**Background**
Builders of machine tools and transfer lines need a flange-mounted industrial AC servo motor for level feed axes that hold position without a brake. It runs from a separate drive that also holds the overload trip and the stop circuit. We expect to sell 1,500 a year as a middle-priced product. We are a motor maker with turning, milling, winding and test shops. Regular suppliers cover castings of all kinds, extrusions, pressings, sheet work, plastics, rubber and standard parts.

**Goals**
- 11.5 N m continuously up to 1,500 rpm, 34 N m peak, 3,000 rpm at most.
- Cogging under 3% of rated torque.
- Shaft loads of 1,176 N radial, 50 mm in front of the mounting face, and 490 N axial either way. Bearing rating life of 20,000 h at 1,500 rpm.
- Feedback unit replaceable without disturbing the main bearings.
- A place at the front for the owner's asset number.

**Constraints**
- Drive: 230 V three-phase, 14 A continuous, 40 A peak. Feedback: 5 V incremental, 2,048 lines, index and commutation tracks, RS-422.
- Mounting: pilot 114.3 h7, 3.2 high; four M12 on a 200 mm circle.
- Shaft: 35 h6, tip 78 mm in front of the face, key 10 x 8 x 58.
- Existing cables plug in from above: MS3102 size 22 with four pins for power, size 20 with 17 pins for feedback.
- Room: 300 mm behind the face, 200 mm wide, 155 mm above the axis (without the mated plugs) and 100 mm below.
- Mass: 25 kg at most.
- Coolant splash, IP65 with plugs mated; 40 °C ambient. No air or coolant supply.

The designer's answer:

Stations are millimetres behind the mounting face.

**What the duty asks**

1. **Loads.** Rated output is 11.5 x 157 rad/s = 1.8 kW. The bearings sit at stations 27 and 202, 175 apart. A radial load 50 in front of the face gives 1,176 x 252 / 175 = 1,690 N at the front and 520 N at the rear.

2. **Direct drive with permanent magnets.** A 3:1 gearbox would shrink the motor, but 3,000 rpm at the output would need 9,000 at the rotor, and gears add backlash. An induction rotor makes heat where a sealed motor without a fan loses it worst. Magnets avoid both.

**Getting the torque out of a 180 frame**

3. **Gap and stack.** The rotor is 90 across in a bore of 92, which leaves a gap of 1. The stack is 170 sheets of 0.5, or 85. Peak torque asks for a shear of 34 / (2π x 0.045² x 0.085) = 31 kPa, rated torque for 11 kPa.

4. **Twelve teeth, eight poles, one coil a tooth.** A distributed winding would cross its end turns over several slots and lengthen the motor. Here the insulated coil ends take 14 at each end. Each coil has 19 turns of two 1.25 wires. With an estimated 0.95 T in the gap, a pole carries 1.8 mWb. Four coils in series link 4 x 19 x 1.8 x 0.866 = 118 mWb. The offset between the magnet rows takes 3% of that, so torque is 1.5 x 4 x 0.114 x √2 = 0.97 N m per ampere. That is about 12 A rated and 35 A peak. At 3,000 rpm the motor generates about 180 V between lines, below the drive's 230, but the winding's drop under load is still to be added.

5. **Cogging.** Twelve slots and eight poles cog every 15 degrees. The magnets lie in two rows offset by half of that, 7.5 degrees. The rotor sheet's tang sits 3.75 degrees off a pole, so the rear pack is the same sheet turned over.

6. **Holding the magnets.** At 3,000 rpm a magnet pulls 0.0415 kg x 0.0415 m x 314² = 170 N on 28 x 42 of glue, or 0.14 MPa; structural adhesive holds several even when hot. A 0.5 glass band backs up the glue.

**Losing heat without a fan**

7. **Extruded housing.** A casting drawn along its 179 length at 1 degree would thicken each fin flank by 3.1 and all but close the grooves, which are 5 to 6.5 wide at the mouth. Extruded 6063 needs no draft. Twelve grooves a side add about 0.1 m² of surface.

8. **Stator bonded and shrunk in.** Interference is 0.08 to 0.24 on 150. Aluminium outgrows steel by 0.0017 per kelvin here, so the pair with the least interference lets go near 67 °C. Retaining compound carries heat and torque above that. A key would locate the stack but carry no heat.

**Carrying the shaft**

9. **Front bearing in the mounting flange.** The radial load passes straight from bearing to machine. A 6208 is fixed between a flange shoulder and a steel keeper, and on the shaft between a shoulder and a circlip. At worst it sees 490 N plus 160 N of preload: 0.56 x 1,730 + 1.85 x 650 = 2,170 N, including rotor weight. Life is (29,000 / 2,170)³ = 2,390 million turns, or 26,500 h.

10. **Floating rear bearing.** Between the bearings the housing outgrows the shaft by about 0.12 for a 60 K rise. A 6206 slides under a wave washer. Its aluminium seat also opens when warm, so an O-ring stops the outer ring from creeping.

11. **Shaft.** At the front circlip groove, 37.5 across, bending is 1,176 x 66 / 5,180 = 15 MPa and peak torsion 3 MPa. A notch factor of 4 makes the bending 60 MPa, against about 250 that C45 stands in reversal.

12. **Frame screws.** Each end has four M8 of its own at radius 92, turned 15 degrees from the M12 holes; on the same line the holes would run into each other. Front heads sink 2.4 below the mounting face.

**Feedback, leads and coolant**

13. **Encoder.** A bought unit with its own bearings slips a taper into the shaft's end, and a screw from behind clamps it. A sprung tether stops its body turning. Slots and three pairs of threads give 92 degrees of adjustment, against the 90 of a pole pair, so it can be phased wherever the taper lands. At 1 in 10 the taper rises 0.05 a side, under steel's friction of 0.1 to 0.15, so it stays jammed when the screw is loose. At 5 N m the screw clamps with about 5,000 N. Clamped at a friction of 0.1 and freed at 0.15, the taper needs 5,000 x (0.15 - 0.05) / (0.1 + 0.05) = 3,300 N. The hub's mouth therefore has an M10 x 1 jacking thread. A screw in it pushes on the head of the clamping screw and gives that force at about 7 N m, with no load on the encoder's bearings.

14. **Power leads.** The power receptacle stands on a pedestal on the housing, so the phase leads do not cross the joint between housing and rear bracket. Four 2.5 mm² leads run through a grommet to a moulded guard that walls them off from the rotor. Fifteen feedback wires stay in the rear chamber.

15. **Sealing.** O-rings close flange, bracket, cover and pedestal; gaskets lie under both receptacles. The lip seal runs at π x 0.04 x 50 = 6.3 m/s. Nitrile takes about 12 in oil but only about half that in grease, as here, so a hot run at top speed must prove the seal, or FKM replaces it.

**Making 1,500 a year**

- Flange, bracket, cover and pedestal: A356, gravity die cast, machined on fits and joints. Pressure dies are dear for this volume; sand moulds leave more to machine.
- Housing: sawn extrusion, bored from both ends and tapped.
- Shaft: turned, seal track hardened, seats ground.
- Sheets: one progressive die; the rotor's comes from the slug of the stator's bore. M400-50A arrives insulated.
- Insulators and guard: moulded PBT-GF30. Liners and wedges: sawn from extrusions.
- Balancing plates: turned aluminium. Keeper: laser-cut plate. Tether: laser-cut spring strip, formed.
- Grommet: moulded nitrile. Gaskets and nameplate: die cut. Owner's tag: laser-cut acrylic, riveted to the flange's rim.
- Bought: bearings, seals, magnets, wire, encoder, receptacles and fasteners.

**Assembly and service**

1. Stack and weld the stator, insulate, wind, wedge, fit the guard and jumpers, varnish.
2. Coat the stack and lower the housing over it at 150 °C.
3. Fit grommet and pedestal, solder the leads to the power receptacle before screwing it down, and tie them while both ends are open.
4. Shrink plates and rotor packs on the shaft, glue the magnets, band and balance.
5. Fit keeper, bearings and flange, then guide the rotor in from the front.
6. Bolt on the rear bracket with earth lug, wave washer and O-rings; press in the lip seal.
7. Fit the encoder and the feedback receptacle, plug in, phase the encoder with the shaft driven and close the cover. Add key, nameplate and tag.

For service, take off the rear cover, unplug the encoder and remove the screws of the tether's feet. Back the clamping screw off two turns and press the taper free with an M10 x 1 screw in the hub, holding the shaft. With both screws out, the encoder comes out at the back. The new one is phased as in step 7.

**Check against the brief**

- Holding without a brake: the powered drive must do it. At standstill one phase can take twice its usual copper loss; to be tested.
- Continuous and peak torque: to be tested at 40 °C ambient. Copper loss of 70 W and iron loss of 60 W at 1,500 rpm are estimates.
- 3,000 rpm: magnet glue allows it; the voltage under load is to be worked out, and the speed to be tested.
- Current: about 12 and 35 A calculated against 14 and 40; to be tested.
- Cogging: to be tested.
- Shaft loads and bearing life: met, 26,500 h against 20,000.
- Room: met; 266 behind the face, 180 wide, 139 above the axis, 90 below, against 300, 200, 155 and 100.
- Mass: about 21 kg estimated against 25; to be weighed.
- Mounting, shaft and plug interfaces: met; pilot 114.3 h7 x 3.2, four 13.5 holes on 200, shaft 35 h6 with its tip at 78, key 10 x 8 x 58, MS3102 22-22P and 20-29P.
- Feedback signals: met by the encoder's specification: 5 V, 2,048 lines, index, UVW, RS-422.
- Encoder replacement: to be tested. Main bearings stay in place, and the jacking thread gives the 3,300 N calculated to free the taper. Before release an encoder must have been pressed off with it.
- IP65: to be tested.
- Asset number: met by the tag.
- Price level: not costed; due before release.

Trade-offs, still open:
- The hot stator relies on its bond. Heat cycles must show that it lasts, or the fit must be tightened.
- The shrink can leave the housing's recesses up to an estimated 0.08 out of round, so the end castings are drawn in crosswise. The spigots' play is only 0 to 0.08: if the first motors' bearings sit out of line, the recesses must be finished after shrinking.
- The bracket's thick hub and corners are hard to feed in the die, so the first castings are sectioned; pores would call for more feeders or chills.
- There is no thermal switch; overload protection rests with the drive, whose trip must be set from the heat test.

design.py (build123d, millimetres) builds the pieces and their assembly, and ends with product, the parts list, where each made piece names the folder of its shop programs. Its other words: bodies: what moves as one, the first standing still; joins: how the copies of a body hold; joints: a tree, each at 0 in the pose drawn; cables: drawn only; order: each copy with the way it comes from, and how far; show: about six seconds of the product at work; stands: false if it is held, hung or bolted down; mounted: what a wall, door or bench holds; in_place: wound, tied or threaded where it sits; carries: the load of its use; yearly: how many are made in a year; spec: the ratings, loads, sizes and flows of such a product; drives: what moves each axis; tools: tool points with their payload; tolerances: datums, sizes and fits that matter, by piece. Part 1 of 2:

FILE: design.py
from functools import cache
from math import acos, cos, hypot, radians, sin, sqrt, tan

from build123d import *

# Round pieces are built along their own Z, which points to the rear; Y is up. A station (_AT) is a distance behind the mounting face.

# Frame: a barrel inside a cross, shared by flange, housing and rear bracket
FRAME, CROSS, BARREL_D = 180, 108, 176
CROSS_EDGE_R, CROSS_ROOT_R = 2, 5
AXIS_HEIGHT = FRAME / 2
HOUSING_AT, BRACKET_AT, COVER_AT = 20, 199, 256
DRAFT, CORE_DRAFT, STOCK = 1, 3, 1.5  # die draft outside and in pockets, machining stock
LEAD_IN, CAST_FILLET = 0.5, 1.5
SLIP, TIGHT = 0.04, 0.015  # play of a pilot and interference of a bearing seat, on the diameter
RECEPTACLE_THREAD, PEDESTAL_THREAD, COVER_THREAD, FOOT_THREAD, EARTH_THREAD = 7.5, 9.5, 10, 7, 9  # depths
TIE_R, TIE_ANGLE, TIE_SEAT_D, TIE_THREAD = 92, 30, 17, 18
CLEARANCE = {3: 3.4, 4: 4.5, 5: 5.5, 6: 6.6, 8: 9}
CLOSE_M3 = 3.2
PITCH = {3: 0.5, 4: 0.7, 5: 0.8, 6: 1, 8: 1.25}
SPIGOT_D, SPIGOT_PLAY, SPIGOT_L, SPIGOT_BORE = 152, SLIP, 8, 138  # the two spigots set the shaft square to the mounting face
CORD, RING_GROOVE_W, RING_GROOVE_DEPTH, RING_GROOVE_FROM = 2.5, 3.15, 2, 2  # O-rings
RING_GROOVE_D = SPIGOT_D - 2 * RING_GROOVE_DEPTH

# Front flange: the mounting face of the 180 servo frame, pilot 114.3 h7, four M12 on a circle of 200
FLANGE_T, FLANGE_CORNER_R = 17, 30
PILOT_D, PILOT_H = 114.3, 3.2
MOUNT_CIRCLE, MOUNT_HOLE = 200, 13.5
RECESS_D, RECESS_FLOOR, BOSS_D, RIB_T = 106, 6.5, 63, 3
TIE_SEAT_AT = 12
SEAL_D, SEAL_W, SEAL_AT = 58, 8, 4.5
FLANGE_NECK_D, FLANGE_RELIEF_D, FLANGE_RELIEF_AT = 44, 70, 15
FLANGE_WEB_AT, FLANGE_HUB_D, FLANGE_LUG_D, WEB_RIB_T = 14, 95, 14, 5
KEEPER_SCREW_R, KEEPER_SPOT_D, KEEPER_SEAT_AT = 46, 11, 8.5
KEEPER_T, KEEPER_D, KEEPER_BORE, KEEPER_EAR_R = 7.94, 94, 68, 9  # 5/16 inch plate
KEEPER_NIP = 0.2  # the bearing stands out of the hub by this, so that the keeper clamps it

# Bearings: bore, outside, width, outside of the inner ring
FRONT_BEARING, FRONT_BEARING_AT = (40, 80, 18, 53), 18  # 6208
REAR_BEARING, REAR_BEARING_AT = (30, 62, 16, 40), 194  # 6206
KEEPER_AT = FRONT_BEARING_AT + FRONT_BEARING[2]
HUB_END = KEEPER_AT - KEEPER_NIP
WAVE_AT, WAVE_H, WAVE_T, WAVE_BORE = REAR_BEARING_AT + REAR_BEARING[2], 3, 0.8, 51
CLIP_T, CLIP_GROOVE_W, CLIP_GROOVE_D, CORE_GROOVE_D = 1.75, 1.85, 37.5, 42.5  # DIN 471 for shafts of 40 and 45

# Housing
HOUSING_L = BRACKET_AT - HOUSING_AT
# Each side has twelve grooves: four narrow ones about the axis, then a thicker fin and four wide ones, above and below.
FIN_GROUP, NARROW_PITCH, WIDE_PITCH, WIDE_FROM, FIN_TIP, FIN_TIP_R = 4, 7.5, 9, 21, 2.5, 0.7
GROOVE_FLOOR_W, GROOVE_FLOOR_R, GROOVE_BARREL_D, TIE_BOSS_D = 3.6, 1.5, 164, 13
PAD_W, LEDGE_Y, CHANNEL_DEPTH = 53, 36, 9
EXTRUDED_BORE = 146
LEAD_HOLE, LEAD_SPREAD = 18, 4.7
LEAD_D, WIRE_D, JUMPER_D = 3.2, 1, 2.6

# Stator: 12 teeth, laminations of electrical steel to EN 10106, insulated on both faces
LAMINATION_T, LAMINATIONS = 0.5, 170
STACK_AT, STACK_L = 60.5, LAMINATION_T * LAMINATIONS
# A bonded shrink fit: the stack is coated with retaining compound for 180 C, and the housing goes on at 150 C.
# Where a hot housing lets go, the bond carries heat and torque.
STATOR_D, STATOR_BORE, SHRINK = 150, 92, 0.1
STATOR_LIMITS = [0, 0.12]  # on the sheet's outside, which a new die cuts smallest
TEETH, TOOTH_W, SLOT_TOP, SLOT_FLOOR, SLOT_MOUTH, SLOT_R = 12, 13.5, 49.5, 65, 3.5, 1
HALF_SLOT = 180 / TEETH
PEG_R, PEG_HOLE, PEG_L, WELD_NOTCH_R = 68.5, 3, 2.5, 1.5
PEG_D = PEG_HOLE - 0.4  # the play takes up the scatter of the moulding's shrinkage between its two pegs
LINER_T, LINER_MOUTH, LINER_OVER = 0.5, 4, 3
WEDGE_T, WEDGE_WEB, WEDGE_OVER = 1.5, 2, 12
STACK_PLAY = 0.2  # allowance in the slots for the stagger of the laminations
INSULATOR_T, INSULATOR_D, SADDLE_H, CHEEK_H, CHEEK_T, INNER_CHEEK = 2.4, 141, 5, 14, 1.8, 46.6
WIRE_ROWS, WIRE_BULGE, NEEDLE_LANE = 9, 0.4, 3  # the lane between two coils passes a winding needle 2.5 wide
STACK_END = STACK_AT + STACK_L

# Lead guard: walls the winding's connections off from the rotor
GUARD_AT, GUARD_WALL, GUARD_PILOT, GUARD_L = STACK_END + CHEEK_H, 1.8, 4, 37
RIM_H, RIM_GATE_W, RIM_GATE_H, COMB_H, COMB_DEPTH = 15, 36, 6, 8.2, 3
JUMPER_TRACKS, LEAD_TRACK, LEAD_PITCH = (52.5, 56.5, 60.5), 63.4, 3.4
CABLE_TIE_W, CABLE_TIE_T, CABLE_TIE_ANGLES = 2.5, 1, (47, 347, 137, 197, 227)  # each beside a comb

# Rotor: 8 poles in two rows
POLES, SKEW, CORE_FLAT, CORE_RIB_H = 8, 7.5, 38.5, 0.8
MAGNET_W, MAGNET_T, MAGNET_EDGE, MAGNET_L = 28, 6, 2, 42  # a row fits on a pack that is one sheet short
ROTOR_D, CORE_BORE, CORE_HOLE, CORE_HOLE_R = 90, 45, 8, 30.5
TANG_W, TANG_FIT, TANG_H, BALANCE_D, BALANCE_T = 8, 7.9, 2.5, 88, 5
CORE_TIGHT, BALANCE_TIGHT = 0.04, 0.08  # the aluminium plates lose 0.04 of this when hot
CORE_LIMITS = [-0.075, 0]  # on the sheet's bore, which a new punch cuts largest

# Shaft: 35, with a DIN 6885 keyway 10 P9
SHAFT_D, TIP_AT, COLLAR_AT, COLLAR_FILLET = 35, -78, -6, 1.5
KEY_W, KEY_H, KEY_L, KEYWAY_DEPTH, KEY_ANGLE = 10, 8, 58, 5, 95
KEYWAY_W, TRACK_D = KEY_W - 0.03, FRONT_BEARING[0] - 0.05
SHOULDER_D, WAIST_D, TAIL_D = 50, 36, 25
CORE_SEAT_AT, WAIST_AT, END_AT = STACK_AT - BALANCE_T, 157, 219
RELIEF_W, RELIEF_DEPTH = 2, 0.3
# The rear end has a centre of 60 degrees, under it the socket for an encoder's taper shaft of 9.25, 1 in 10, and under that the thread.
CENTRE_D, TAPER_D, TAPER, SOCKET_DEPTH, END_THREAD = 12, 9.25, 0.1, 13, 10
TAPER_AT = END_AT - (CENTRE_D - TAPER_D) / 2 / tan(radians(30))

# Rear bracket and cover
BRACKET_L = COVER_AT - BRACKET_AT
NOTCH_AT, NOTCH_Y = 242, 36.5
BRACKET_WEB, BRACKET_HUB_D, BRACKET_HUB_FROM, BRACKET_NECK_D = 7, 82, -SPIGOT_L, 27
CHAMBER_D, COVER_SPIGOT_D, COVER_SPIGOT_L, COVER_RING_D = 151, 154, 5, 160.4
EARTH_R, EARTH_ANGLE, EARTH_BOSS_D = 56, 310, 13
CREEP_CORD, CREEP_GROOVE_W, CREEP_GROOVE_DEPTH = 2, 2.65, 1.6  # O-ring that keeps the floating outer ring from creeping in its warm seat
COVER_D, COVER_T, COVER_H, COVER_WALL, COVER_DOME_D = 165, 4, 10, 3.5, 146
COVER_SCREW_R, COVER_SCREW_ANGLE, COVER_EAR_R = 89, 60, 6

# Encoder: a bought unit with bearings of its own, carried by the shaft and held against turning by a tether
TETHER_AT, TETHER_T, TETHER_H, TETHER_BEND_R = 219, 0.3, 6, 1.2
TETHER_D, TETHER_BORE, TETHER_W, TETHER_LEG, TETHER_REACH = 48, 24, 29, 27, 41
# Three pairs of threads and the slots in the tether's feet give 2 x (30 + 16) degrees, more than the 90 of one pair of poles.
FOOT_SCREW_R, PHASING, PHASING_STEP = 36.5, 16, 30
ENCODER_D, ENCODER_L, ENCODER_SCREW_R, ENCODER_PAD_D, ENCODER_PAD_H, ENCODER_THREAD = 56, 28, 19, 8, 1, 7
ENCODER_AT = TETHER_AT + TETHER_H + TETHER_T
HUB_D, HUB_COLLAR_D, HUB_NOSE, HUB_SCREW_L, HUB_SCREW_GRIP = 15, 22, 9, 45, 8
JACK_D, JACK_PITCH, JACK_THREAD = 10, 1, 5  # jacking thread in the hub's mouth; the fine pitch lets the centre screw's head through
HEADER_Z, HEADER, PLUG, HEADER_PITCH = 20, (19, 7, 5), (16.4, 3.8, 9), 2

# Pedestal and receptacles: MS3102 box mounts, as (flange, hole pitch, thread, rear shell, height of the shell)
POWER_AT, POWER = 171, (41.3, 31.75, 34.9, 31.75, 22)  # size 22, 1 3/8-18 UNEF
FEEDBACK_AT, FEEDBACK = 236, (38.1, 29.4, 31.75, 28.6, 21.5)  # size 20, 1 1/4-18 UNEF
SHELL_FLANGE_T, SHELL_WALL, SHELL_BACK, SHELL_PITCH, CUP_END = 3, 1.7, 7, 25.4 / 18, -12
POWER_PIN_D, POWER_CUP_D, FEEDBACK_PIN_D, FEEDBACK_CUP_D = 3.6, 6.5, 1.6, 2.6  # contacts of size 8 and 16
GASKET_T, GASKET_FITTED = 1, 0.8
PEDESTAL_H, PEDESTAL_TOP, PEDESTAL_W, PEDESTAL_FRONT, PEDESTAL_REAR, PEDESTAL_KNEE, PEDESTAL_R = 26, 42, 50, 32, 27.5, 11, 3.5
WELL_D, WELL_FLOOR, PEDESTAL_SCREW_Y, PEDESTAL_SPOT_D = 36, 4, 13.2, 7.5
FOOT_RING, FOOT_CORD, FOOT_GROOVE_W, FOOT_GROOVE_DEPTH = 36, 2, 2.7, 1.5  # O-ring under the pedestal
GROMMET_SEAT, GROMMET_PLAY, GROMMET_BORE, GROMMET_OVER = (28, 20, 3.5), 0.4, 14, 1
FEEDBACK_PAD, FEEDBACK_PAD_Y, FEEDBACK_HOLE = 40, 90.5, 29.5
PEDESTAL_Y = FRAME / 2
POWER_Y, FEEDBACK_Y = PEDESTAL_Y + PEDESTAL_H + GASKET_FITTED, FEEDBACK_PAD_Y + GASKET_FITTED

# Plates
NAMEPLATE, NAMEPLATE_AT = (100, 47, 0.3), 79
TAG, TAG_AT, TAG_SIDE, TAG_RIVET_SPAN, TAG_RIVET_D, TAG_HOLE_L = (19, 51, 1.5), 10, 2, 43, 2.5, 6


def polar(radius, angle):
    return radius * cos(radians(angle)), radius * sin(radians(angle))


def spun(point, angle):
    """A corner (x, y, radius) turned about the origin."""
    c, s = polar(1, angle)
    return (point[0] * c - point[1] * s, point[0] * s + point[1] * c, *point[2:])


def lean(height, angle=CORE_DRAFT):
    return height * tan(radians(angle))


def ring_of(radius, count, start):
    return [polar(radius, start + k * 360 / count) for k in range(count)]


def square_of(pitch):
    return [(x * pitch / 2, y * pitch / 2) for x, y in ((1, 1), (-1, 1), (-1, -1), (1, -1))]


def rounding(before, corner, after):
    """Start, middle and end of the arc that rounds a corner (x, y, radius)."""
    p = Vector(corner[:2])
    a, b = (Vector(before[:2]) - p).normalized(), (Vector(after[:2]) - p).normalized()
    half, radius = acos(a.dot(b)) / 2, corner[2]
    return p + a * (radius / tan(half)), p + (a + b).normalized() * (radius / sin(half) - radius), p + b * (radius / tan(half))


def outline(corners, plane=Plane.XY):
    """A face through corners (x, y) or, rounded, (x, y, radius)."""
    runs = [rounding(corners[k - 1], c, corners[(k + 1) % len(corners)]) if len(c) > 2 else (Vector(c),) for k, c in enumerate(corners)]
    with BuildSketch(plane) as face:
        with BuildLine():
            for run, following in zip(runs, runs[1:] + runs[:1]):
                if len(run) > 1:
                    ThreePointArc(*run)
                if (run[-1] - following[0]).length > 1e-6:
                    Line(run[-1], following[0])
        make_face()
    return face.sketch


def half_section(corners):
    """The section to revolve about Z, through corners (r, z) or (r, z, radius)."""
    return outline(corners, Plane.XZ)


def inside_corners(builder):
    """The sharp inside edges that the last feature has left."""
    part, new, corners = builder.part, builder.edges(Select.NEW), []
    rims = [(face, set(face.edges())) for face in part.faces()]
    for edge in part.edges():
        if any(other.distance_to(edge @ 0.5) < 1e-4 for other in new):
            normals = [face.normal_at(edge @ 0.5) for face, rim in rims if edge in rim]
            if normals[0].dot(normals[-1]) < 0.9 and part.is_inside(edge @ 0.5 + (normals[0] - normals[-1]).normalized() * 0.05):
                corners.append(edge)
    return corners


def tap_depths(size, thread):
    """Tap drill and its depth for a blind thread."""
    return round(size - PITCH[size], 1), thread + 3 * PITCH[size]


@cache
def tapped_hole(size, thread):
    """The room that a blind tapped hole takes, from z = 0 down."""
    drill, depth = tap_depths(size, thread)
    with BuildPart() as hole:
        revolve(half_section([(0, 0), (size / 2, 0), (size / 2, -thread), (drill / 2, -thread), (drill / 2, -depth), (0, -depth - lean(drill / 2, 31))]), Axis.Z)
    return hole.part


def facing_front(z):
    return Plane((0, 0, z), x_dir=(1, 0, 0), z_dir=(0, 0, -1))


def facing_up(height, z):
    """On top of a round piece: local X runs to the rear."""
    return Plane((0, height, z), x_dir=(0, 0, 1), z_dir=(0, 1, 0))


def both_ways(points):
    """Points of an XY pattern as seen from the front."""
    return [(x, -y) for x, y in points]


TIES = ring_of(TIE_R, 4, TIE_ANGLE)
MOUNTS = ring_of(MOUNT_CIRCLE / 2, 4, 45)
KEEPER_SCREWS = ring_of(KEEPER_SCREW_R, 2, 0)
COVER_SCREWS = ring_of(COVER_SCREW_R, 4, COVER_SCREW_ANGLE)
FOOT_SCREWS = ring_of(FOOT_SCREW_R, 2, 0)
FOOT_THREADS = [p for k in (-1, 0, 1) for p in ring_of(FOOT_SCREW_R, 2, k * PHASING_STEP)]
ENCODER_SCREWS = ring_of(ENCODER_SCREW_R, 2, 90)
PEDESTAL_SCREWS = [(0, PEDESTAL_SCREW_Y), (0, -PEDESTAL_SCREW_Y)]
TAG_RIVETS = [(0, TAG_RIVET_SPAN / 2), (0, -TAG_RIVET_SPAN / 2)]
PEGS = ring_of(PEG_R, 2, 0)
HEADER_PINS = [((k // 2 - 3.5) * HEADER_PITCH, (0.5 - k % 2) * HEADER_PITCH) for k in range(16)]
EARTH = polar(EARTH_R, EARTH_ANGLE)
TAG_PLANE = Plane((TAG_SIDE, FRAME / 2 - lean(FLANGE_T - TAG_AT, DRAFT), TAG_AT), x_dir=(0, sin(radians(DRAFT)), cos(radians(DRAFT))), z_dir=(0, cos(radians(DRAFT)), -sin(radians(DRAFT))))


def frame_outline(z=0):
    with BuildSketch(Plane.XY.offset(z)) as frame:
        Circle(BARREL_D / 2)
        RectangleRounded(FRAME, CROSS, CROSS_EDGE_R)
        RectangleRounded(CROSS, FRAME, CROSS_EDGE_R)
        fillet([v for v in frame.vertices() if abs(hypot(v.X, v.Y) - BARREL_D / 2) < 0.01], CROSS_ROOT_R)
    return frame.sketch


def spigot_contour(root, way):
    """A spigot that enters the housing, from its tip to its root; way is the direction in which it points."""
    r, tip = (SPIGOT_D - SPIGOT_PLAY) / 2, root + way * SPIGOT_L
    return [(r - LEAD_IN, tip), (r, tip - way * LEAD_IN), (r, root)]


def ring_groove(root, way):
    """The O-ring's groove in such a spigot, from its lower z to its higher."""
    return sorted((root + way * RING_GROOVE_FROM, root + way * (RING_GROOVE_FROM + RING_GROOVE_W)))


def ring_groove_section(root, way):
    low, high = ring_groove(root, way)
    return half_section([(RING_GROOVE_D / 2, low), (SPIGOT_D / 2, low), (SPIGOT_D / 2, high), (RING_GROOVE_D / 2, high)])


# ---------------------------------------------------------------- front flange

FLANGE_PILOT = [(PILOT_D / 2 - LEAD_IN, -PILOT_H), (PILOT_D / 2, LEAD_IN - PILOT_H), (PILOT_D / 2, 0)]
FLANGE_SEAL_BORE = [(SEAL_D / 2 + LEAD_IN, 0), (SEAL_D / 2, LEAD_IN), (SEAL_D / 2, SEAL_AT + SEAL_W), (FLANGE_NECK_D / 2, SEAL_AT + SEAL_W)]
FLANGE_BEARING_BORE = [(FRONT_BEARING[1] / 2 + LEAD_IN, HUB_END), (FRONT_BEARING[1] / 2, HUB_END - LEAD_IN), (FRONT_BEARING[1] / 2, FRONT_BEARING_AT),
                       (FLANGE_RELIEF_D / 2, FRONT_BEARING_AT), (FLANGE_RELIEF_D / 2, FLANGE_RELIEF_AT), (FLANGE_NECK_D / 2, FLANGE_RELIEF_AT), (FLANGE_NECK_D / 2, SEAL_AT + SEAL_W)]


@cache
def flange_casting():
    """The flange as it leaves the die, with stock on the faces that are turned."""
    nose, hub_end, spigot_end = -PILOT_H - STOCK, HUB_END + STOCK, HOUSING_AT + SPIGOT_L + STOCK
    seal, neck, seat = SEAL_D / 2 - STOCK, FLANGE_NECK_D / 2 - STOCK, FRONT_BEARING[1] / 2 - STOCK
    seal_floor, seat_floor = SEAL_AT + SEAL_W - STOCK, FRONT_BEARING_AT + STOCK
    with BuildPart() as casting:
        with BuildSketch(Plane.XY.offset(FLANGE_T)):
            RectangleRounded(FRAME, FRAME, FLANGE_CORNER_R)
        extrude(amount=-FLANGE_T - STOCK, taper=DRAFT)
        extrude(frame_outline(FLANGE_T), HOUSING_AT + STOCK - FLANGE_T, taper=DRAFT)
        Cylinder(SPIGOT_D / 2, 4 * KEEPER_AT, mode=Mode.SUBTRACT)
        revolve(half_section([
            (seal, 0), (BOSS_D / 2, 0), (BOSS_D / 2 + lean(RECESS_FLOOR), RECESS_FLOOR, 2),
            (RECESS_D / 2 - lean(RECESS_FLOOR + PILOT_H, 2), RECESS_FLOOR, 1.5), (RECESS_D / 2 + lean(STOCK, 2), nose),
            (PILOT_D / 2 + STOCK, nose), (PILOT_D / 2 + STOCK + lean(PILOT_H), -STOCK, 1.5),
            (SPIGOT_D / 2 + 6, -STOCK), (SPIGOT_D / 2 + 6, HOUSING_AT + STOCK), (SPIGOT_D / 2 + STOCK + lean(SPIGOT_L), HOUSING_AT + STOCK, 2),
            (SPIGOT_D / 2 + STOCK, spigot_end), (SPIGOT_BORE / 2, spigot_end), (SPIGOT_BORE / 2 - lean(spigot_end - FLANGE_WEB_AT), FLANGE_WEB_AT, 3),
            (FLANGE_HUB_D / 2 + lean(hub_end - FLANGE_WEB_AT), FLANGE_WEB_AT, 3), (FLANGE_HUB_D / 2, hub_end),
            (seat, hub_end), (seat - lean(FRONT_BEARING[2]), seat_floor, 2), (FLANGE_RELIEF_D / 2 - STOCK, seat_floor), (FLANGE_RELIEF_D / 2 - 2 * STOCK, FLANGE_RELIEF_AT + STOCK, 1),
            (neck, FLANGE_RELIEF_AT + STOCK), (neck - lean(FLANGE_RELIEF_AT + STOCK - seal_floor), seal_floor), (seal - lean(seal_floor), seal_floor, 2)]), Axis.Z)
        # three ribs in the front recess
        with BuildSketch(Plane.XY.offset(RECESS_FLOOR + 1)):
            with PolarLocations((BOSS_D + RECESS_D) / 4 + 0.5, 3, 90):
                Rectangle((RECESS_D - BOSS_D) / 2 + 4, RIB_T + 2 * lean(RECESS_FLOOR + 1))
        extrude(amount=-RECESS_FLOOR - 1, taper=CORE_DRAFT)
        fillet(inside_corners(casting), CAST_FILLET)
        # lugs for the keeper's screws and six ribs behind the web
        with Locations(*[(x, y, FLANGE_WEB_AT - 1) for x, y in KEEPER_SCREWS]):
            Cone(FLANGE_LUG_D / 2 + lean(hub_end - FLANGE_WEB_AT), FLANGE_LUG_D / 2, hub_end - FLANGE_WEB_AT + 1, align=(Align.CENTER, Align.CENTER, Align.MIN))
        fillet(inside_corners(casting), CAST_FILLET)
        with BuildSketch(Plane.XY.offset(FLANGE_WEB_AT - 1)):
            with PolarLocations((FLANGE_HUB_D + SPIGOT_BORE) / 4, 6, 30):
                Rectangle((SPIGOT_BORE - FLANGE_HUB_D) / 2 + 6, WEB_RIB_T + 1)
        extrude(amount=HOUSING_AT + 4 - FLANGE_WEB_AT, taper=CORE_DRAFT)
        fillet(inside_corners(casting), CAST_FILLET)
    return casting.part


def make_front_flange():
    clear, spigot_end = FRAME, HOUSING_AT + SPIGOT_L
    with BuildPart() as flange:
        add(flange_casting())
        # mounting face and pilot
        revolve(half_section([(BOSS_D / 2, -PILOT_H), *FLANGE_PILOT, (clear, 0), (clear, -10), (BOSS_D / 2, -10)]), Axis.Z, mode=Mode.SUBTRACT)
        chamfer(flange.faces().filter_by(Plane.XY).sort_by(SortBy.AREA)[-1].outer_wire().edges(), LEAD_IN)
        # seal bore, bearing seat, hub face, spigot and the land for the housing
        revolve(half_section([(0, 0), *FLANGE_SEAL_BORE[:-1], *FLANGE_BEARING_BORE[::-1], (SPIGOT_BORE / 2 - 8, HUB_END), (SPIGOT_BORE / 2 - 8, spigot_end),
                              *spigot_contour(HOUSING_AT, 1), (clear, HOUSING_AT), (clear, KEEPER_AT + 5), (0, KEEPER_AT + 5)]), Axis.Z, mode=Mode.SUBTRACT)
        revolve(ring_groove_section(HOUSING_AT, 1), Axis.Z, mode=Mode.SUBTRACT)
        with Locations(facing_front(0)):
            with Locations(*MOUNTS):
                Hole(MOUNT_HOLE / 2)
            with Locations(*both_ways(TIES)):
                CounterBoreHole(CLEARANCE[8] / 2, TIE_SEAT_D / 2, TIE_SEAT_AT)
        with Locations(facing_front(RECESS_FLOOR - 2)):
            with Locations(*KEEPER_SCREWS):
                CounterBoreHole(CLEARANCE[6] / 2, KEEPER_SPOT_D / 2, KEEPER_SEAT_AT - RECESS_FLOOR + 2)
        with Locations(TAG_PLANE):
            with Locations(*TAG_RIVETS):
                Hole(TAG_RIVET_D / 2, TAG_HOLE_L)
    return flange.part


def make_bearing_keeper():
    # clamps the front bearing's outer ring in the flange
    with BuildPart() as keeper:
        extrude(keeper_outline(), KEEPER_T)
        Hole(KEEPER_BORE / 2)
        with Locations(*KEEPER_SCREWS):
            Hole(6 / 2)
    return keeper.part


def keeper_outline():
    with BuildSketch() as plate:
        Circle(KEEPER_D / 2)
        with Locations(*KEEPER_SCREWS):
            Circle(KEEPER_EAR_R)
        fillet([v for v in plate.vertices() if abs(v.Y) > 1], 6)
    return plate.sketch


# ---------------------------------------------------------------- housing

SEAT_END, RECESS_L = STACK_END - HOUSING_AT, SPIGOT_L + 1
HOUSING_FRONT_BORE = [(SPIGOT_D / 2 + 0.5, 0), (SPIGOT_D / 2, 1.4), (SPIGOT_D / 2, RECESS_L), (STATOR_D / 2 + 0.5, RECESS_L), (STATOR_D / 2, RECESS_L + 1.4), (STATOR_D / 2, SEAT_END), (EXTRUDED_BORE / 2, SEAT_END)]
HOUSING_REAR_BORE = [(r, HOUSING_L - z) for r, z in HOUSING_FRONT_BORE[:3]] + [(EXTRUDED_BORE / 2, HOUSING_L - RECESS_L)]


# grooves as (height above the axis, pitch)
FIN_GROOVES = [((k - (FIN_GROUP - 1) / 2) * NARROW_PITCH, NARROW_PITCH) for k in range(FIN_GROUP)]
FIN_GROOVES += [(side * (WIDE_FROM + k * WIDE_PITCH), WIDE_PITCH) for side in (1, -1) for k in range(FIN_GROUP)]


def fin_groove(y, pitch):
    """A groove of the near side: it goes down to the barrel, or to the boss round the lower bolt's thread."""
    mouth, floor, (tie_x, tie_y) = (pitch - FIN_TIP) / 2, GROOVE_FLOOR_W / 2, TIES[2]
    beside = max(abs(y - tie_y) - floor, 0)
    x = tie_x - sqrt((TIE_BOSS_D / 2) ** 2 - beside ** 2) if beside < TIE_BOSS_D / 2 else -sqrt((GROOVE_BARREL_D / 2) ** 2 - y ** 2)
    return [(-FRAME / 2, y + mouth), (x, y + floor, GROOVE_FLOOR_R), (x, y - floor, GROOVE_FLOOR_R), (-FRAME / 2, y - mouth)]


@cache
def housing_section():
    # the extruded profile; far side and underside repeat near side and top, turned by 180 degrees
    top, floor = FRAME / 2, FRAME / 2 - CHANNEL_DEPTH
    channel = [(PAD_W / 2, top), (PAD_W / 2 + 2, floor, 2), (LEDGE_Y - 0.5, floor, 2), (LEDGE_Y, top)]
    grooves = [fin_groove(*groove) for groove in FIN_GROOVES] + [channel, [(-c[0], *c[1:]) for c in channel]]
    grooves += [[spun(c, 180) for c in groove] for groove in grooves]
    mouths = [Vector(c) for groove in grooves for c in (groove[0], groove[-1])]
    with BuildSketch() as section:
        add(frame_outline())
        add([outline(groove) for groove in grooves], mode=Mode.SUBTRACT)
        fillet([v for v in section.vertices() if any((Vector(v) - m).length < 0.01 for m in mouths)], FIN_TIP_R)
        Circle(EXTRUDED_BORE / 2, mode=Mode.SUBTRACT)
    return section.sketch


def make_housing():
    with BuildPart() as housing:
        extrude(housing_section(), HOUSING_L)
        # spigot recesses and the stator's seat
        revolve(half_section([(0, 0), *HOUSING_FRONT_BORE, (0, SEAT_END)]), Axis.Z, mode=Mode.SUBTRACT)
        revolve(half_section([(0, HOUSING_L), *HOUSING_REAR_BORE, (0, HOUSING_L - RECESS_L)]), Axis.Z, mode=Mode.SUBTRACT)
        for plane, ties in ((facing_front(0), both_ways(TIES)), (Plane.XY.offset(HOUSING_L), TIES)):
            with Locations(plane):
                with Locations(*ties):
                    add(tapped_hole(8, TIE_THREAD), mode=Mode.SUBTRACT)
        # way for the leads and threads for the pedestal
        with Locations(facing_up(FRAME / 2, POWER_AT - HOUSING_AT)):
            Hole(LEAD_HOLE / 2, 25)
            with Locations(*PEDESTAL_SCREWS):
                add(tapped_hole(4, PEDESTAL_THREAD), mode=Mode.SUBTRACT)
    return housing.part


# ---------------------------------------------------------------- stator

def slot_wall(mouth, inset=0, radius=SLOT_R):
    """One side of a slot that lies along X: from its mouth, under the tooth's tip and down the flank, to the middle of the floor; inset moves it into the slot."""
    top, flank, floor = SLOT_TOP + inset, TOOTH_W / 2 + inset, SLOT_FLOOR - inset
    return [(top, mouth / 2), (*slot_side(top, flank), radius), spun((floor, -flank, radius), HALF_SLOT), (floor / cos(radians(HALF_SLOT)), 0, radius)]


def both_sides(half):
    """A half outline that ends on the X axis, and its mirror image."""
    return half + [(c[0], -c[1], *c[2:]) for c in half[-2::-1]]


def slot_side(x, flank):
    """The point at x on the line that runs at flank from the middle of the next tooth."""
    return x, lean(x, HALF_SLOT) - flank / cos(radians(HALF_SLOT))


COIL_INSIDE, COIL_CORNER = TOOTH_W / 2 + STACK_PLAY + LINER_T, 2
COIL_FLOOR = SLOT_FLOOR - STACK_PLAY - LINER_T
WEDGE_AT, WEDGE_L, LINER_L = SLOT_TOP + STACK_PLAY + LINER_T, STACK_L + 2 * WEDGE_OVER, STACK_L + 2 * LINER_OVER
WEDGE_HALF = [(WEDGE_AT, slot_side(WEDGE_AT, COIL_INSIDE)[1] - LEAD_IN), slot_side(WEDGE_AT + LEAD_IN, COIL_INSIDE), slot_side(WEDGE_AT + WEDGE_T, COIL_INSIDE),
              (WEDGE_AT + WEDGE_T, WEDGE_WEB / 2), (COIL_FLOOR / cos(radians(HALF_SLOT)) - LEAD_IN, WEDGE_WEB / 2)]
WEDGE_SECTION = WEDGE_HALF + [(x, -y) for x, y in WEDGE_HALF[::-1]]
SLOT = both_sides([(STATOR_BORE / 2 - 2, SLOT_MOUTH / 2), *slot_wall(SLOT_MOUTH)])
SLOT_ANGLES = [HALF_SLOT * (2 * k + 1) for k in range(TEETH)]
TOOTH_ANGLES = [HALF_SLOT * 2 * k for k in range(TEETH)]
WELD_NOTCHES = ring_of(STATOR_D / 2, 6, 2 * HALF_SLOT)


def make_stator_lamination():
    with BuildPart() as lamination:
        with BuildSketch():
            Circle((STATOR_D + SHRINK) / 2)
            Circle(STATOR_BORE / 2, mode=Mode.SUBTRACT)
            with PolarLocations(0, TEETH, HALF_SLOT):
                add(outline(SLOT), mode=Mode.SUBTRACT)
            with Locations(*PEGS):
                Circle(PEG_HOLE / 2, mode=Mode.SUBTRACT)
            with Locations(*WELD_NOTCHES):
                Circle(WELD_NOTCH_R, mode=Mode.SUBTRACT)
        extrude(amount=LAMINATION_T)
    return lamination.part


def make_slot_liner():
    """A thin extruded channel. Its edges turn in under the teeth's tips and lap the wedge: 5 of creepage from coil to iron."""
    outside, inside = slot_wall(LINER_MOUTH, STACK_PLAY), slot_wall(LINER_MOUTH, STACK_PLAY + LINER_T, SLOT_R - LINER_T)
    with BuildPart() as liner:
        extrude(outline(both_sides(outside) + both_sides(inside)[::-1]), LINER_L, dir=(0, 0, 1))
    return liner.part


def make_slot_wedge():
    """A tee: its head shuts the slot, and its web stands in the needle's lane between the two phases, out to their end turns."""
    with BuildPart() as wedge:
        extrude(outline(WEDGE_SECTION), WEDGE_L, dir=(0, 0, 1))
    return wedge.part


OUTER_CHEEK, OUTER_CHEEK_W = SLOT_FLOOR + 0.1, 2 * TOOTH_W - 2


@cache
def make_end_insulator():
    """Covers one end of the stack: a saddle and two cheeks on each tooth, and two pegs."""
    with BuildPart() as tooth:
        with Locations(((INNER_CHEEK + SLOT_FLOOR + CHEEK_T) / 2, 0, INSULATOR_T)):
            Box(SLOT_FLOOR - INNER_CHEEK, TOOTH_W, SADDLE_H - INSULATOR_T, align=(Align.CENTER, Align.CENTER, Align.MIN))
        fillet(tooth.edges().filter_by(Axis.X).group_by(Axis.Z)[-1], 1.5)
        # the saddle is cored out to three rails
        with BuildSketch(Plane.XY.offset(SADDLE_H)):
            with Locations(*[((INNER_CHEEK + SLOT_FLOOR + CHEEK_T) / 2, side * (TOOTH_W - INSULATOR_T) / 4) for side in (1, -1)]):
                RectangleRounded(SLOT_FLOOR - INNER_CHEEK - CHEEK_T - 1, (TOOTH_W - 3 * INSULATOR_T) / 2, 1)
        extrude(amount=INSULATOR_T - SADDLE_H, taper=DRAFT, mode=Mode.SUBTRACT)
        with BuildSketch(Plane.XY.offset(INSULATOR_T)):
            with Locations((INNER_CHEEK + CHEEK_T / 2, 0)):
                Rectangle(CHEEK_T, TOOTH_W + 5)
            with Locations((OUTER_CHEEK + CHEEK_T / 2, 0)):
                Rectangle(CHEEK_T, OUTER_CHEEK_W)
        extrude(amount=CHEEK_H - INSULATOR_T, taper=DRAFT)
    with BuildPart() as insulator:
        with BuildSketch():
            Circle(INSULATOR_D / 2)
            RegularPolygon(INNER_CHEEK, TEETH, major_radius=False, rotation=HALF_SLOT, mode=Mode.SUBTRACT)
            with PolarLocations(0, TEETH, HALF_SLOT):
                add(outline(SLOT), mode=Mode.SUBTRACT)
        extrude(amount=INSULATOR_T)
        with PolarLocations(0, TEETH):
            add(tooth.part)
        with Locations(*PEGS):
            Cone(PEG_D / 2 - lean(PEG_L), PEG_D / 2, PEG_L, align=(Align.CENTER, Align.CENTER, Align.MAX))
    return insulator.part


def coil_flank(u):
    """How far a coil's outside lies from the middle of its tooth, at u from the axis."""
    return slot_side(u, NEEDLE_LANE / 2 + WIRE_BULGE)[1]


def make_coil():
    # 19 turns of two enamelled wires of 1.25 about a tooth that lies along X, as one bundle
    c, s = polar(1, HALF_SLOT)
    top, floor = (WEDGE_AT + WEDGE_T + STACK_PLAY - COIL_INSIDE * s) / c, COIL_FLOOR
    rows = [(u, coil_flank(u)) for u in (top + (floor - top) * k / WIRE_ROWS for k in range(WIRE_ROWS + 1))]
    with BuildPart() as coil:
        with BuildSketch():
            with BuildLine():
                Polyline(rows[0], (top, COIL_INSIDE), (floor - 0.5, COIL_INSIDE), (floor, COIL_INSIDE + 0.5), rows[-1])
                for a, b in zip(rows, rows[1:]):
                    SagittaArc(a, b, WIRE_BULGE)
            make_face()
        with BuildLine(Plane.YZ.offset(floor)) as turn:
            end = STACK_L / 2 + SADDLE_H
            FilletPolyline((COIL_INSIDE, 0), (COIL_INSIDE, end), (-COIL_INSIDE, end), (-COIL_INSIDE, 0), radius=COIL_CORNER)
        sweep(path=turn.wire())
        mirror(about=Plane.XY)
    return coil.part


GUARD_R, RIM_R, GUARD_KEY_ANGLE = INNER_CHEEK - 0.1, OUTER_CHEEK + GUARD_WALL, 285


@cache
def make_lead_guard():
    """Stands on the rear insulator's cheeks. Its tube reaches over the rear bracket's hub, twelve combs hold the jumpers, and the leads are tied inside its rim."""
    bore, narrowing, notch = GUARD_R - GUARD_WALL, lean(GUARD_L, DRAFT), JUMPER_D + 0.1
    with BuildPart() as comb:
        with BuildSketch():
            with Locations(((GUARD_R + RIM_R - GUARD_WALL) / 2, 0)):
                Rectangle(RIM_R - GUARD_R, GUARD_WALL)
        extrude(amount=COMB_H, taper=DRAFT)
        with BuildSketch(Plane.XY.offset(COMB_H - COMB_DEPTH)):
            with Locations(*[(track, 0) for track in JUMPER_TRACKS]):
                Rectangle(notch, 2 * GUARD_WALL)
        extrude(amount=COMB_DEPTH + 1, taper=-DRAFT, mode=Mode.SUBTRACT)
    with BuildPart() as guard:
        revolve(half_section([(OUTER_CHEEK, 0), (RIM_R, 0), (RIM_R - lean(RIM_H, DRAFT), RIM_H), (OUTER_CHEEK + lean(RIM_H, DRAFT), RIM_H)]), Axis.Z)
        # the leads come in over a low part of the rim
        extrude(outline([(-RIM_GATE_W / 2 - 2, RIM_H), (-RIM_GATE_W / 2, RIM_GATE_H, 2), (RIM_GATE_W / 2, RIM_GATE_H, 2), (RIM_GATE_W / 2 + 2, RIM_H)], Plane.XZ), RIM_R + 1, dir=(0, 1, 0), mode=Mode.SUBTRACT)
        revolve(half_section([(bore, -GUARD_PILOT), (GUARD_R - LEAD_IN, -GUARD_PILOT), (GUARD_R - 0.1, 1 - GUARD_PILOT), (GUARD_R, 0), (GUARD_R - narrowing, GUARD_L), (bore - narrowing, GUARD_L)]), Axis.Z)
        with PolarLocations(0, TEETH, HALF_SLOT):
            add(comb.part)
        fillet([edge for edge in inside_corners(guard) if abs((edge % 0.5).Z) > 0.9], GUARD_WALL / 3)
        # a key between two cheeks sets the combs over the slots
        with BuildSketch():
            with PolarLocations(OUTER_CHEEK + GUARD_WALL / 2 - 0.05, 1, GUARD_KEY_ANGLE):
                Rectangle(GUARD_WALL - 0.3, -2 * spun((OUTER_CHEEK, OUTER_CHEEK_W / 2), -HALF_SLOT)[1] - 0.2)
        extrude(amount=-GUARD_WALL, taper=CORE_DRAFT)
    return guard.part


def make_cable_tie():
    """Round the guard's rim, the leads inside it and the outer jumper, in the guard's coordinates."""
    leads, jumper, rim = LEAD_TRACK - LEAD_D / 2, JUMPER_TRACKS[-1] - JUMPER_D / 2 - 0.1, RIM_R + 0.03
    bundle = outline([(rim, 0), (rim, RIM_H), (leads, RIM_H), (jumper, COMB_H), (jumper, 0)])
    with BuildPart() as tie:
        with BuildSketch(Plane.XZ):
            offset(bundle, CABLE_TIE_T)
            add(bundle, mode=Mode.SUBTRACT)
        extrude(amount=CABLE_TIE_W / 2, both=True)
        with Locations(((leads + rim) / 2, 0, RIM_H + CABLE_TIE_T)):
            Box(4.5, 4.5, 3.5, align=(Align.CENTER, Align.CENTER, Align.MIN))  # lock
    return tie.part


# ---------------------------------------------------------------- rotor

POLE_ANGLES = [SKEW / 2 + k * 360 / POLES for k in range(POLES)]
POLE_SEAT = [(CORE_FLAT + CORE_RIB_H, -MAGNET_W / 2 - 0.1, 0.3), (CORE_FLAT, -MAGNET_W / 2 - 0.1), (CORE_FLAT, MAGNET_W / 2 + 0.1), (CORE_FLAT + CORE_RIB_H, MAGNET_W / 2 + 0.1, 0.3)]
CORE_OUTLINE = [spun(corner, angle) for angle in POLE_ANGLES for corner in POLE_SEAT]
CORE_HOLES = [polar(CORE_HOLE_R, angle) for angle in POLE_ANGLES]


def core_bore():
    with BuildSketch() as bore:
        Circle(CORE_BORE / 2)
        with Locations((CORE_BORE / 2, 0)):
            RectangleRounded(2 * TANG_H, TANG_FIT, 0.5, mode=Mode.SUBTRACT)
    return bore.sketch


def make_rotor_lamination():
    # the tang is half the skew off a pole, so that the rear half of the stack is the same piece turned over
    with BuildPart() as lamination:
        with BuildSketch():
            add(outline(CORE_OUTLINE))
            add(core_bore(), mode=Mode.SUBTRACT)
            with Locations(*CORE_HOLES):
                Circle(CORE_HOLE / 2, mode=Mode.SUBTRACT)
        extrude(amount=LAMINATION_T)
    return lamination.part


def make_magnet():
    with BuildPart() as magnet:
        with BuildSketch():
            with BuildLine():
                Polyline((MAGNET_EDGE, MAGNET_W / 2), (0, MAGNET_W / 2), (0, -MAGNET_W / 2), (MAGNET_EDGE, -MAGNET_W / 2))
                ThreePointArc((MAGNET_EDGE, -MAGNET_W / 2), (MAGNET_T, 0), (MAGNET_EDGE, MAGNET_W / 2))
            make_face()
        extrude(amount=MAGNET_L / 2, both=True)
    return magnet.part


def make_rotor_band():
    with BuildPart() as band:
        Cylinder(ROTOR_D / 2, STACK_L, align=(Align.CENTER, Align.CENTER, Align.MIN))
        Hole(CORE_FLAT + MAGNET_T)
    return band.part


BALANCE_FIT = CORE_BORE + CORE_TIGHT - BALANCE_TIGHT
BALANCE_BORE = [(BALANCE_FIT / 2 + LEAD_IN, BALANCE_T), (BALANCE_FIT / 2, BALANCE_T - LEAD_IN), (BALANCE_FIT / 2, 0)]


def make_balancing_plate():
    # shuts in the core and magnets, and is drilled to balance the rotor
    with BuildPart() as plate:
        revolve(half_section([*BALANCE_BORE, (BALANCE_D / 2, 0), (BALANCE_D / 2, BALANCE_T - LEAD_IN), (BALANCE_D / 2 - LEAD_IN, BALANCE_T)]), Axis.Z)
    return plate.part


FRONT_SEAT_D, CORE_SEAT_D, REAR_SEAT_D = FRONT_BEARING[0] + TIGHT, CORE_BORE + CORE_TIGHT, REAR_BEARING[0] + TIGHT
CLIP_GROOVE_AT, CORE_GROOVE_AT = FRONT_BEARING_AT - CLIP_GROOVE_W, STACK_END + BALANCE_T
# grooves as (diameter, from, width): those of the two circlips, and a relief before each ground shoulder
SHAFT_GROOVES = [(CLIP_GROOVE_D, CLIP_GROOVE_AT, CLIP_GROOVE_W), (CORE_GROOVE_D, CORE_GROOVE_AT, CLIP_GROOVE_W),
                 (FRONT_BEARING[0] - 2 * RELIEF_DEPTH, KEEPER_AT - RELIEF_W, RELIEF_W), (REAR_BEARING[0] - 2 * RELIEF_DEPTH, REAR_BEARING_AT, RELIEF_W)]
CORE_KEYWAY_AT, CORE_KEYWAY_FLOOR = STACK_AT, CORE_BORE / 2 - TANG_H - 0.5
SOCKET_FLOOR = END_AT - SOCKET_DEPTH
SHAFT_SOCKET = [(CENTRE_D / 2, END_AT), (TAPER_D / 2, TAPER_AT), ((TAPER_D - TAPER * (TAPER_AT - SOCKET_FLOOR)) / 2, SOCKET_FLOOR)]


def shaft_contours(grinding=0):
    """The front and the rear half, each from its end to the shoulder; grinding is the stock left on the ground seats."""
    out, track, front, core, rear = (d / 2 + grinding for d in (SHAFT_D, TRACK_D, FRONT_SEAT_D, CORE_SEAT_D, REAR_SEAT_D))
    shoulder, waist, tail = SHOULDER_D / 2, WAIST_D / 2, TAIL_D / 2
    return ([(out - 1, TIP_AT), (out, TIP_AT + 1), (out, COLLAR_AT, COLLAR_FILLET), (track - 0.5, COLLAR_AT), (track, COLLAR_AT + 1), (track, CLIP_GROOVE_AT), (front, FRONT_BEARING_AT),
             (front, KEEPER_AT), (shoulder - LEAD_IN, KEEPER_AT), (shoulder, KEEPER_AT + LEAD_IN)],
            [(tail - LEAD_IN, END_AT), (tail, END_AT - LEAD_IN), (tail, WAVE_AT + 1), (rear - 1, WAVE_AT + 1), (rear, WAVE_AT), (rear, REAR_BEARING_AT),
             (waist, REAR_BEARING_AT), (waist, WAIST_AT, 2), (core - 1, WAIST_AT), (core, WAIST_AT - 1), (core, CORE_SEAT_AT), (shoulder, CORE_SEAT_AT)])


def make_shaft():
    front, rear = shaft_contours()
    with BuildPart() as shaft:
        revolve(half_section([(0, TIP_AT), *front, *rear[::-1], *SHAFT_SOCKET, (0, SOCKET_FLOOR)]), Axis.Z)
        for d, start, width in SHAFT_GROOVES:
            revolve(half_section([(d / 2, start), (SHOULDER_D, start), (SHOULDER_D, start + width), (d / 2, start + width)]), Axis.Z, mode=Mode.SUBTRACT)
        # keyways: the output's is open at the tip; the core's takes the laminations' tangs
        with BuildSketch(Plane.YZ.offset(SHAFT_D / 2 - KEYWAY_DEPTH)):
            with Locations((0, TIP_AT)):
                SlotCenterToCenter(2 * KEY_L, KEYWAY_W, rotation=90)
        extrude(amount=KEY_H, mode=Mode.SUBTRACT)
        with BuildSketch(Plane.YZ.offset(CORE_KEYWAY_FLOOR)):
            with Locations((0, (CORE_KEYWAY_AT + WAIST_AT + TANG_W) / 2)):
                SlotCenterToCenter(WAIST_AT + TANG_W - CORE_KEYWAY_AT, TANG_W, rotation=90)
        extrude(amount=KEY_H, mode=Mode.SUBTRACT)
        with Locations((0, 0, SOCKET_FLOOR)):
            add(tapped_hole(5, END_THREAD), mode=Mode.SUBTRACT)
    return shaft.part


# ---------------------------------------------------------------- rear bracket and cover

ENCODER_FACE, WAVE_SEAT, NOTCH_FLOOR = TETHER_AT - BRACKET_AT, WAVE_AT + WAVE_H - BRACKET_AT, NOTCH_AT - BRACKET_AT
REAR_BORE_D = REAR_BEARING[1] + 0.02  # the outer ring slides
CREEP_RING_AT, CREEP_GROOVE_D = REAR_BEARING_AT + REAR_BEARING[2] / 2, REAR_BEARING[1] + 2 * CREEP_GROOVE_DEPTH
CREEP_GROOVE = [CREEP_RING_AT - BRACKET_AT + side * CREEP_GROOVE_W / 2 for side in (-1, 1)]
BRACKET_BEARING_BORE = [(REAR_BORE_D / 2 + 1, BRACKET_HUB_FROM), (REAR_BORE_D / 2, BRACKET_HUB_FROM + 1), (REAR_BORE_D / 2, WAVE_SEAT), (BRACKET_NECK_D / 2, WAVE_SEAT), (BRACKET_NECK_D / 2, ENCODER_FACE)]
BRACKET_ENCODER_SEAT = [(BRACKET_HUB_D / 2 + 3, ENCODER_FACE), (BRACKET_NECK_D / 2, ENCODER_FACE)]

BRACKET_COVER_BORE = [(COVER_RING_D / 2, BRACKET_L), (COVER_RING_D / 2, BRACKET_L - RING_GROOVE_DEPTH), (COVER_SPIGOT_D / 2, BRACKET_L - RING_GROOVE_DEPTH), (COVER_SPIGOT_D / 2, BRACKET_L - COVER_SPIGOT_L - 0.5),
                      (CHAMBER_D / 2 - 2, BRACKET_L - COVER_SPIGOT_L - 0.5)]


@cache
def bracket_casting():
    """The rear bracket as it leaves the die, with stock on the faces that are machined."""
    end, nose, hub_nose, hub_end = BRACKET_L + STOCK, -SPIGOT_L - STOCK, BRACKET_HUB_FROM - STOCK, ENCODER_FACE + STOCK
    seat, neck, seat_floor, hub = REAR_BEARING[1] / 2 - STOCK, BRACKET_NECK_D / 2 - STOCK, WAVE_SEAT - STOCK, BRACKET_HUB_D / 2
    with BuildPart() as casting:
        extrude(frame_outline(-STOCK), end + STOCK, taper=DRAFT)
        # pad for the feedback receptacle
        with BuildSketch(Plane.XY.offset(FEEDBACK_AT - BRACKET_AT - FEEDBACK_PAD / 2)):
            with Locations((0, FEEDBACK_PAD_Y + STOCK - 3)):
                Rectangle(FEEDBACK_PAD, 6)
        extrude(amount=end - (FEEDBACK_AT - BRACKET_AT - FEEDBACK_PAD / 2))
        Cylinder(SPIGOT_D / 2 + 3, 4 * BRACKET_L, mode=Mode.SUBTRACT)
        revolve(half_section([
            (SPIGOT_D / 2 + 6, -STOCK), (SPIGOT_D / 2 + STOCK + lean(SPIGOT_L), -STOCK, 2), (SPIGOT_D / 2 + STOCK, nose), (SPIGOT_BORE / 2, nose), (SPIGOT_BORE / 2 + lean(nose), 0, 3),
            (hub - lean(hub_nose), 0, 3), (hub, hub_nose), (seat, hub_nose), (seat - lean(seat_floor - hub_nose), seat_floor, 2), (neck - lean(hub_end - seat_floor), seat_floor), (neck, hub_end),
            (hub, hub_end), (hub + lean(hub_end - BRACKET_WEB), BRACKET_WEB, 3), (CHAMBER_D / 2 - lean(end - BRACKET_WEB, 2), BRACKET_WEB, 4), (CHAMBER_D / 2, end), (SPIGOT_D / 2 + 6, end)]), Axis.Z)
        # boss for the earth screw
        with Locations((*EARTH, 1)):
            Cone(EARTH_BOSS_D / 2, EARTH_BOSS_D / 2 + lean(1 - hub_nose), 1 - hub_nose, align=(Align.CENTER, Align.CENTER, Align.MAX))
        fillet(inside_corners(casting), CAST_FILLET)
        # notches for the heads of the four bolts
        room = -NOTCH_Y - TIES[1][0]
        low = TIES[1][1] - room
        with BuildSketch(Plane.XY.offset(NOTCH_FLOOR + 1)):
            with PolarLocations(0, len(TIES)):
                add(outline([(-NOTCH_Y, FRAME), (-NOTCH_Y, low, room), (-CROSS / 2 - 6, low), (-CROSS / 2 - 6, FRAME)]))
        extrude(amount=end - NOTCH_FLOOR, taper=-1.5 * DRAFT, mode=Mode.SUBTRACT)
    return casting.part


def make_rear_bracket():
    clear = FRAME
    with BuildPart() as bracket:
        add(bracket_casting())
        # front: land, spigot, hub face and bearing seat
        revolve(half_section([(0, -20), (clear, -20), (clear, 0), *spigot_contour(0, -1)[::-1], *BRACKET_BEARING_BORE, (0, BRACKET_BEARING_BORE[-1][1])]), Axis.Z, mode=Mode.SUBTRACT)
        revolve(ring_groove_section(0, -1), Axis.Z, mode=Mode.SUBTRACT)
        with Locations((0, 0, CREEP_RING_AT - BRACKET_AT)):
            Cylinder(CREEP_GROOVE_D / 2, CREEP_GROOVE_W, mode=Mode.SUBTRACT)
        # rear: face, seats for the cover and its O-ring, and face for the encoder's tether
        revolve(half_section([(0, BRACKET_L + 5), (clear, BRACKET_L + 5), (clear, BRACKET_L), *BRACKET_COVER_BORE, (BRACKET_ENCODER_SEAT[0][0], BRACKET_COVER_BORE[-1][1]),
                              *BRACKET_ENCODER_SEAT, (0, BRACKET_ENCODER_SEAT[-1][1])]), Axis.Z, mode=Mode.SUBTRACT)
        with Locations(Plane.XY.offset(BRACKET_L)):
            with Locations(*TIES):
                CounterBoreHole(CLEARANCE[8] / 2, TIE_SEAT_D / 2, BRACKET_L - NOTCH_FLOOR)
            with Locations(*COVER_SCREWS):
                add(tapped_hole(5, COVER_THREAD), mode=Mode.SUBTRACT)
        with Locations(*[(x, y, ENCODER_FACE) for x, y in FOOT_THREADS]):
            add(tapped_hole(3, FOOT_THREAD), mode=Mode.SUBTRACT)
        with Locations(facing_front(BRACKET_HUB_FROM)):
            with Locations(*both_ways([EARTH])):
                add(tapped_hole(4, EARTH_THREAD), mode=Mode.SUBTRACT)
        split(bisect_by=facing_up(FEEDBACK_PAD_Y, 0), keep=Keep.BOTTOM)
        with Locations(facing_up(FEEDBACK_PAD_Y, FEEDBACK_AT - BRACKET_AT)):
            Hole(FEEDBACK_HOLE / 2, 22)
            with Locations(*square_of(FEEDBACK[1])):
                add(tapped_hole(3, RECEPTACLE_THREAD), mode=Mode.SUBTRACT)
    return bracket.part


COVER_SPIGOT = [((COVER_SPIGOT_D - 2 * SLIP) / 2 - LEAD_IN, -COVER_SPIGOT_L), ((COVER_SPIGOT_D - 2 * SLIP) / 2, LEAD_IN - COVER_SPIGOT_L), ((COVER_SPIGOT_D - 2 * SLIP) / 2, 0)]


@cache
def cover_casting():
    # a shallow dish with four ears
    nose, inside, roof = -COVER_SPIGOT_L - STOCK, COVER_DOME_D / 2 - 1, COVER_H - COVER_WALL
    with BuildPart() as casting:
        with BuildSketch(Plane.XY.offset(-STOCK)) as rim:
            Circle(COVER_D / 2)
            with PolarLocations(COVER_SCREW_R - COVER_EAR_R, 4, COVER_SCREW_ANGLE):
                SlotCenterToCenter(2 * COVER_EAR_R, 2 * COVER_EAR_R)
            fillet([v for v in rim.vertices() if abs(hypot(v.X, v.Y) - COVER_D / 2) < 0.01 and abs(v.Y) > 1], 4)
        extrude(amount=COVER_T + STOCK, taper=CORE_DRAFT)
        Hole(COVER_SPIGOT_D / 2)
        revolve(half_section([(0, COVER_H), (COVER_DOME_D / 2 - 2, COVER_H, 5), (COVER_DOME_D / 2 + 2, COVER_T, 3), (COVER_D / 2 - 2, COVER_T), (COVER_D / 2 - 2, -STOCK),
                              (COVER_SPIGOT_D / 2 + STOCK + lean(COVER_SPIGOT_L), -STOCK, 1.5), (COVER_SPIGOT_D / 2 + STOCK, nose), (inside + 1, nose), (inside, 0, 4), (inside - 4, roof, 3), (0, roof)]), Axis.Z)
    return casting.part


def make_rear_cover():
    with BuildPart() as cover:
        add(cover_casting())
        revolve(half_section([(0, -COVER_SPIGOT_L), *COVER_SPIGOT, (FRAME, 0), (FRAME, -10), (0, -10)]), Axis.Z, mode=Mode.SUBTRACT)
        with Locations(*COVER_SCREWS):
            Hole(CLEARANCE[5] / 2)
    return cover.part


# ---------------------------------------------------------------- encoder

HUB_SEAT_AT, HEADER_Y = SOCKET_FLOOR - HUB_SCREW_GRIP + HUB_SCREW_L, ENCODER_D / 2 + 3
PLUG_Y = HEADER_Y - HEADER[2] + 1


def tether_outline(shift=0):
    """Seen along the axis; shift moves the feet outward by what the legs take in the flat."""
    with BuildSketch() as foot_slot:
        with BuildLine(mode=Mode.PRIVATE) as swing:
            CenterArc((shift, 0), FOOT_SCREW_R, -PHASING, 2 * PHASING)
        SlotArc(swing.edge(), CLEARANCE[3])
    with BuildSketch() as plan:
        Circle(TETHER_D / 2)
        RectangleRounded(2 * (TETHER_REACH + shift), TETHER_W, 4)
        fillet([v for v in plan.vertices() if abs(hypot(v.X, v.Y) - TETHER_D / 2) < 0.01 and abs(v.Y) > 1], 4)
        Circle(TETHER_BORE / 2, mode=Mode.SUBTRACT)
        with Locations(*ENCODER_SCREWS):
            Circle(CLOSE_M3 / 2, mode=Mode.SUBTRACT)
        with PolarLocations(0, len(FOOT_SCREWS)):
            add(foot_slot.sketch, mode=Mode.SUBTRACT)
    return plan.sketch


def make_encoder_tether():
    """A ring on two legs: stiff about the axis, but it gives to the shaft's growth and run-out."""
    inner, outer, end = TETHER_BEND_R, TETHER_BEND_R + TETHER_T, TETHER_REACH + 1
    side = [(TETHER_LEG + TETHER_T, TETHER_H + TETHER_T, outer), (TETHER_LEG + TETHER_T, TETHER_T, inner), (end, TETHER_T), (end, 0), (TETHER_LEG, 0, outer), (TETHER_LEG, TETHER_H, inner)]
    with BuildPart() as tether:
        extrude(outline(side + [(-c[0], *c[1:]) for c in side[::-1]], Plane.XZ), TETHER_D, both=True)
        extrude(tether_outline(), 2 * TETHER_H, both=True, mode=Mode.INTERSECT)
    return tether.part


def hub_journal(play=0):
    r, collar, first, last = HUB_D / 2 + play, HUB_COLLAR_D / 2 + play, 4 - play, ENCODER_L / 2 + play
    return [(r, ENCODER_PAD_H), (r, first), (collar, first), (collar, last), (r, last), (r, ENCODER_L)]


def make_encoder_body():
    with BuildPart() as body:
        revolve(half_section([*hub_journal(SLIP / 2), (ENCODER_D / 2, ENCODER_L, 1), (ENCODER_D / 2, ENCODER_PAD_H, 0.5)]), Axis.Z)
        with Locations(*ENCODER_SCREWS):
            Cylinder(ENCODER_PAD_D / 2, ENCODER_PAD_H, align=(Align.CENTER, Align.CENTER, Align.MIN))
        with Locations(facing_front(0)):
            with Locations(*ENCODER_SCREWS):
                add(tapped_hole(3, ENCODER_THREAD), mode=Mode.SUBTRACT)
        # keyed socket with a friction lock
        with Locations(Plane((0, HEADER_Y, HEADER_Z), x_dir=(1, 0, 0), z_dir=(0, 1, 0))):
            Box(*HEADER, align=(Align.CENTER, Align.CENTER, Align.MAX))
            Box(PLUG[0] + 0.2, PLUG[1] - 0.06, HEADER_Y - PLUG_Y, align=(Align.CENTER, Align.CENTER, Align.MAX), mode=Mode.SUBTRACT)
            with Locations((0, PLUG[1] / 2)):
                Box(2, 1.4, HEADER_Y - PLUG_Y, align=(Align.CENTER, Align.CENTER, Align.MAX), mode=Mode.SUBTRACT)
    return body.part
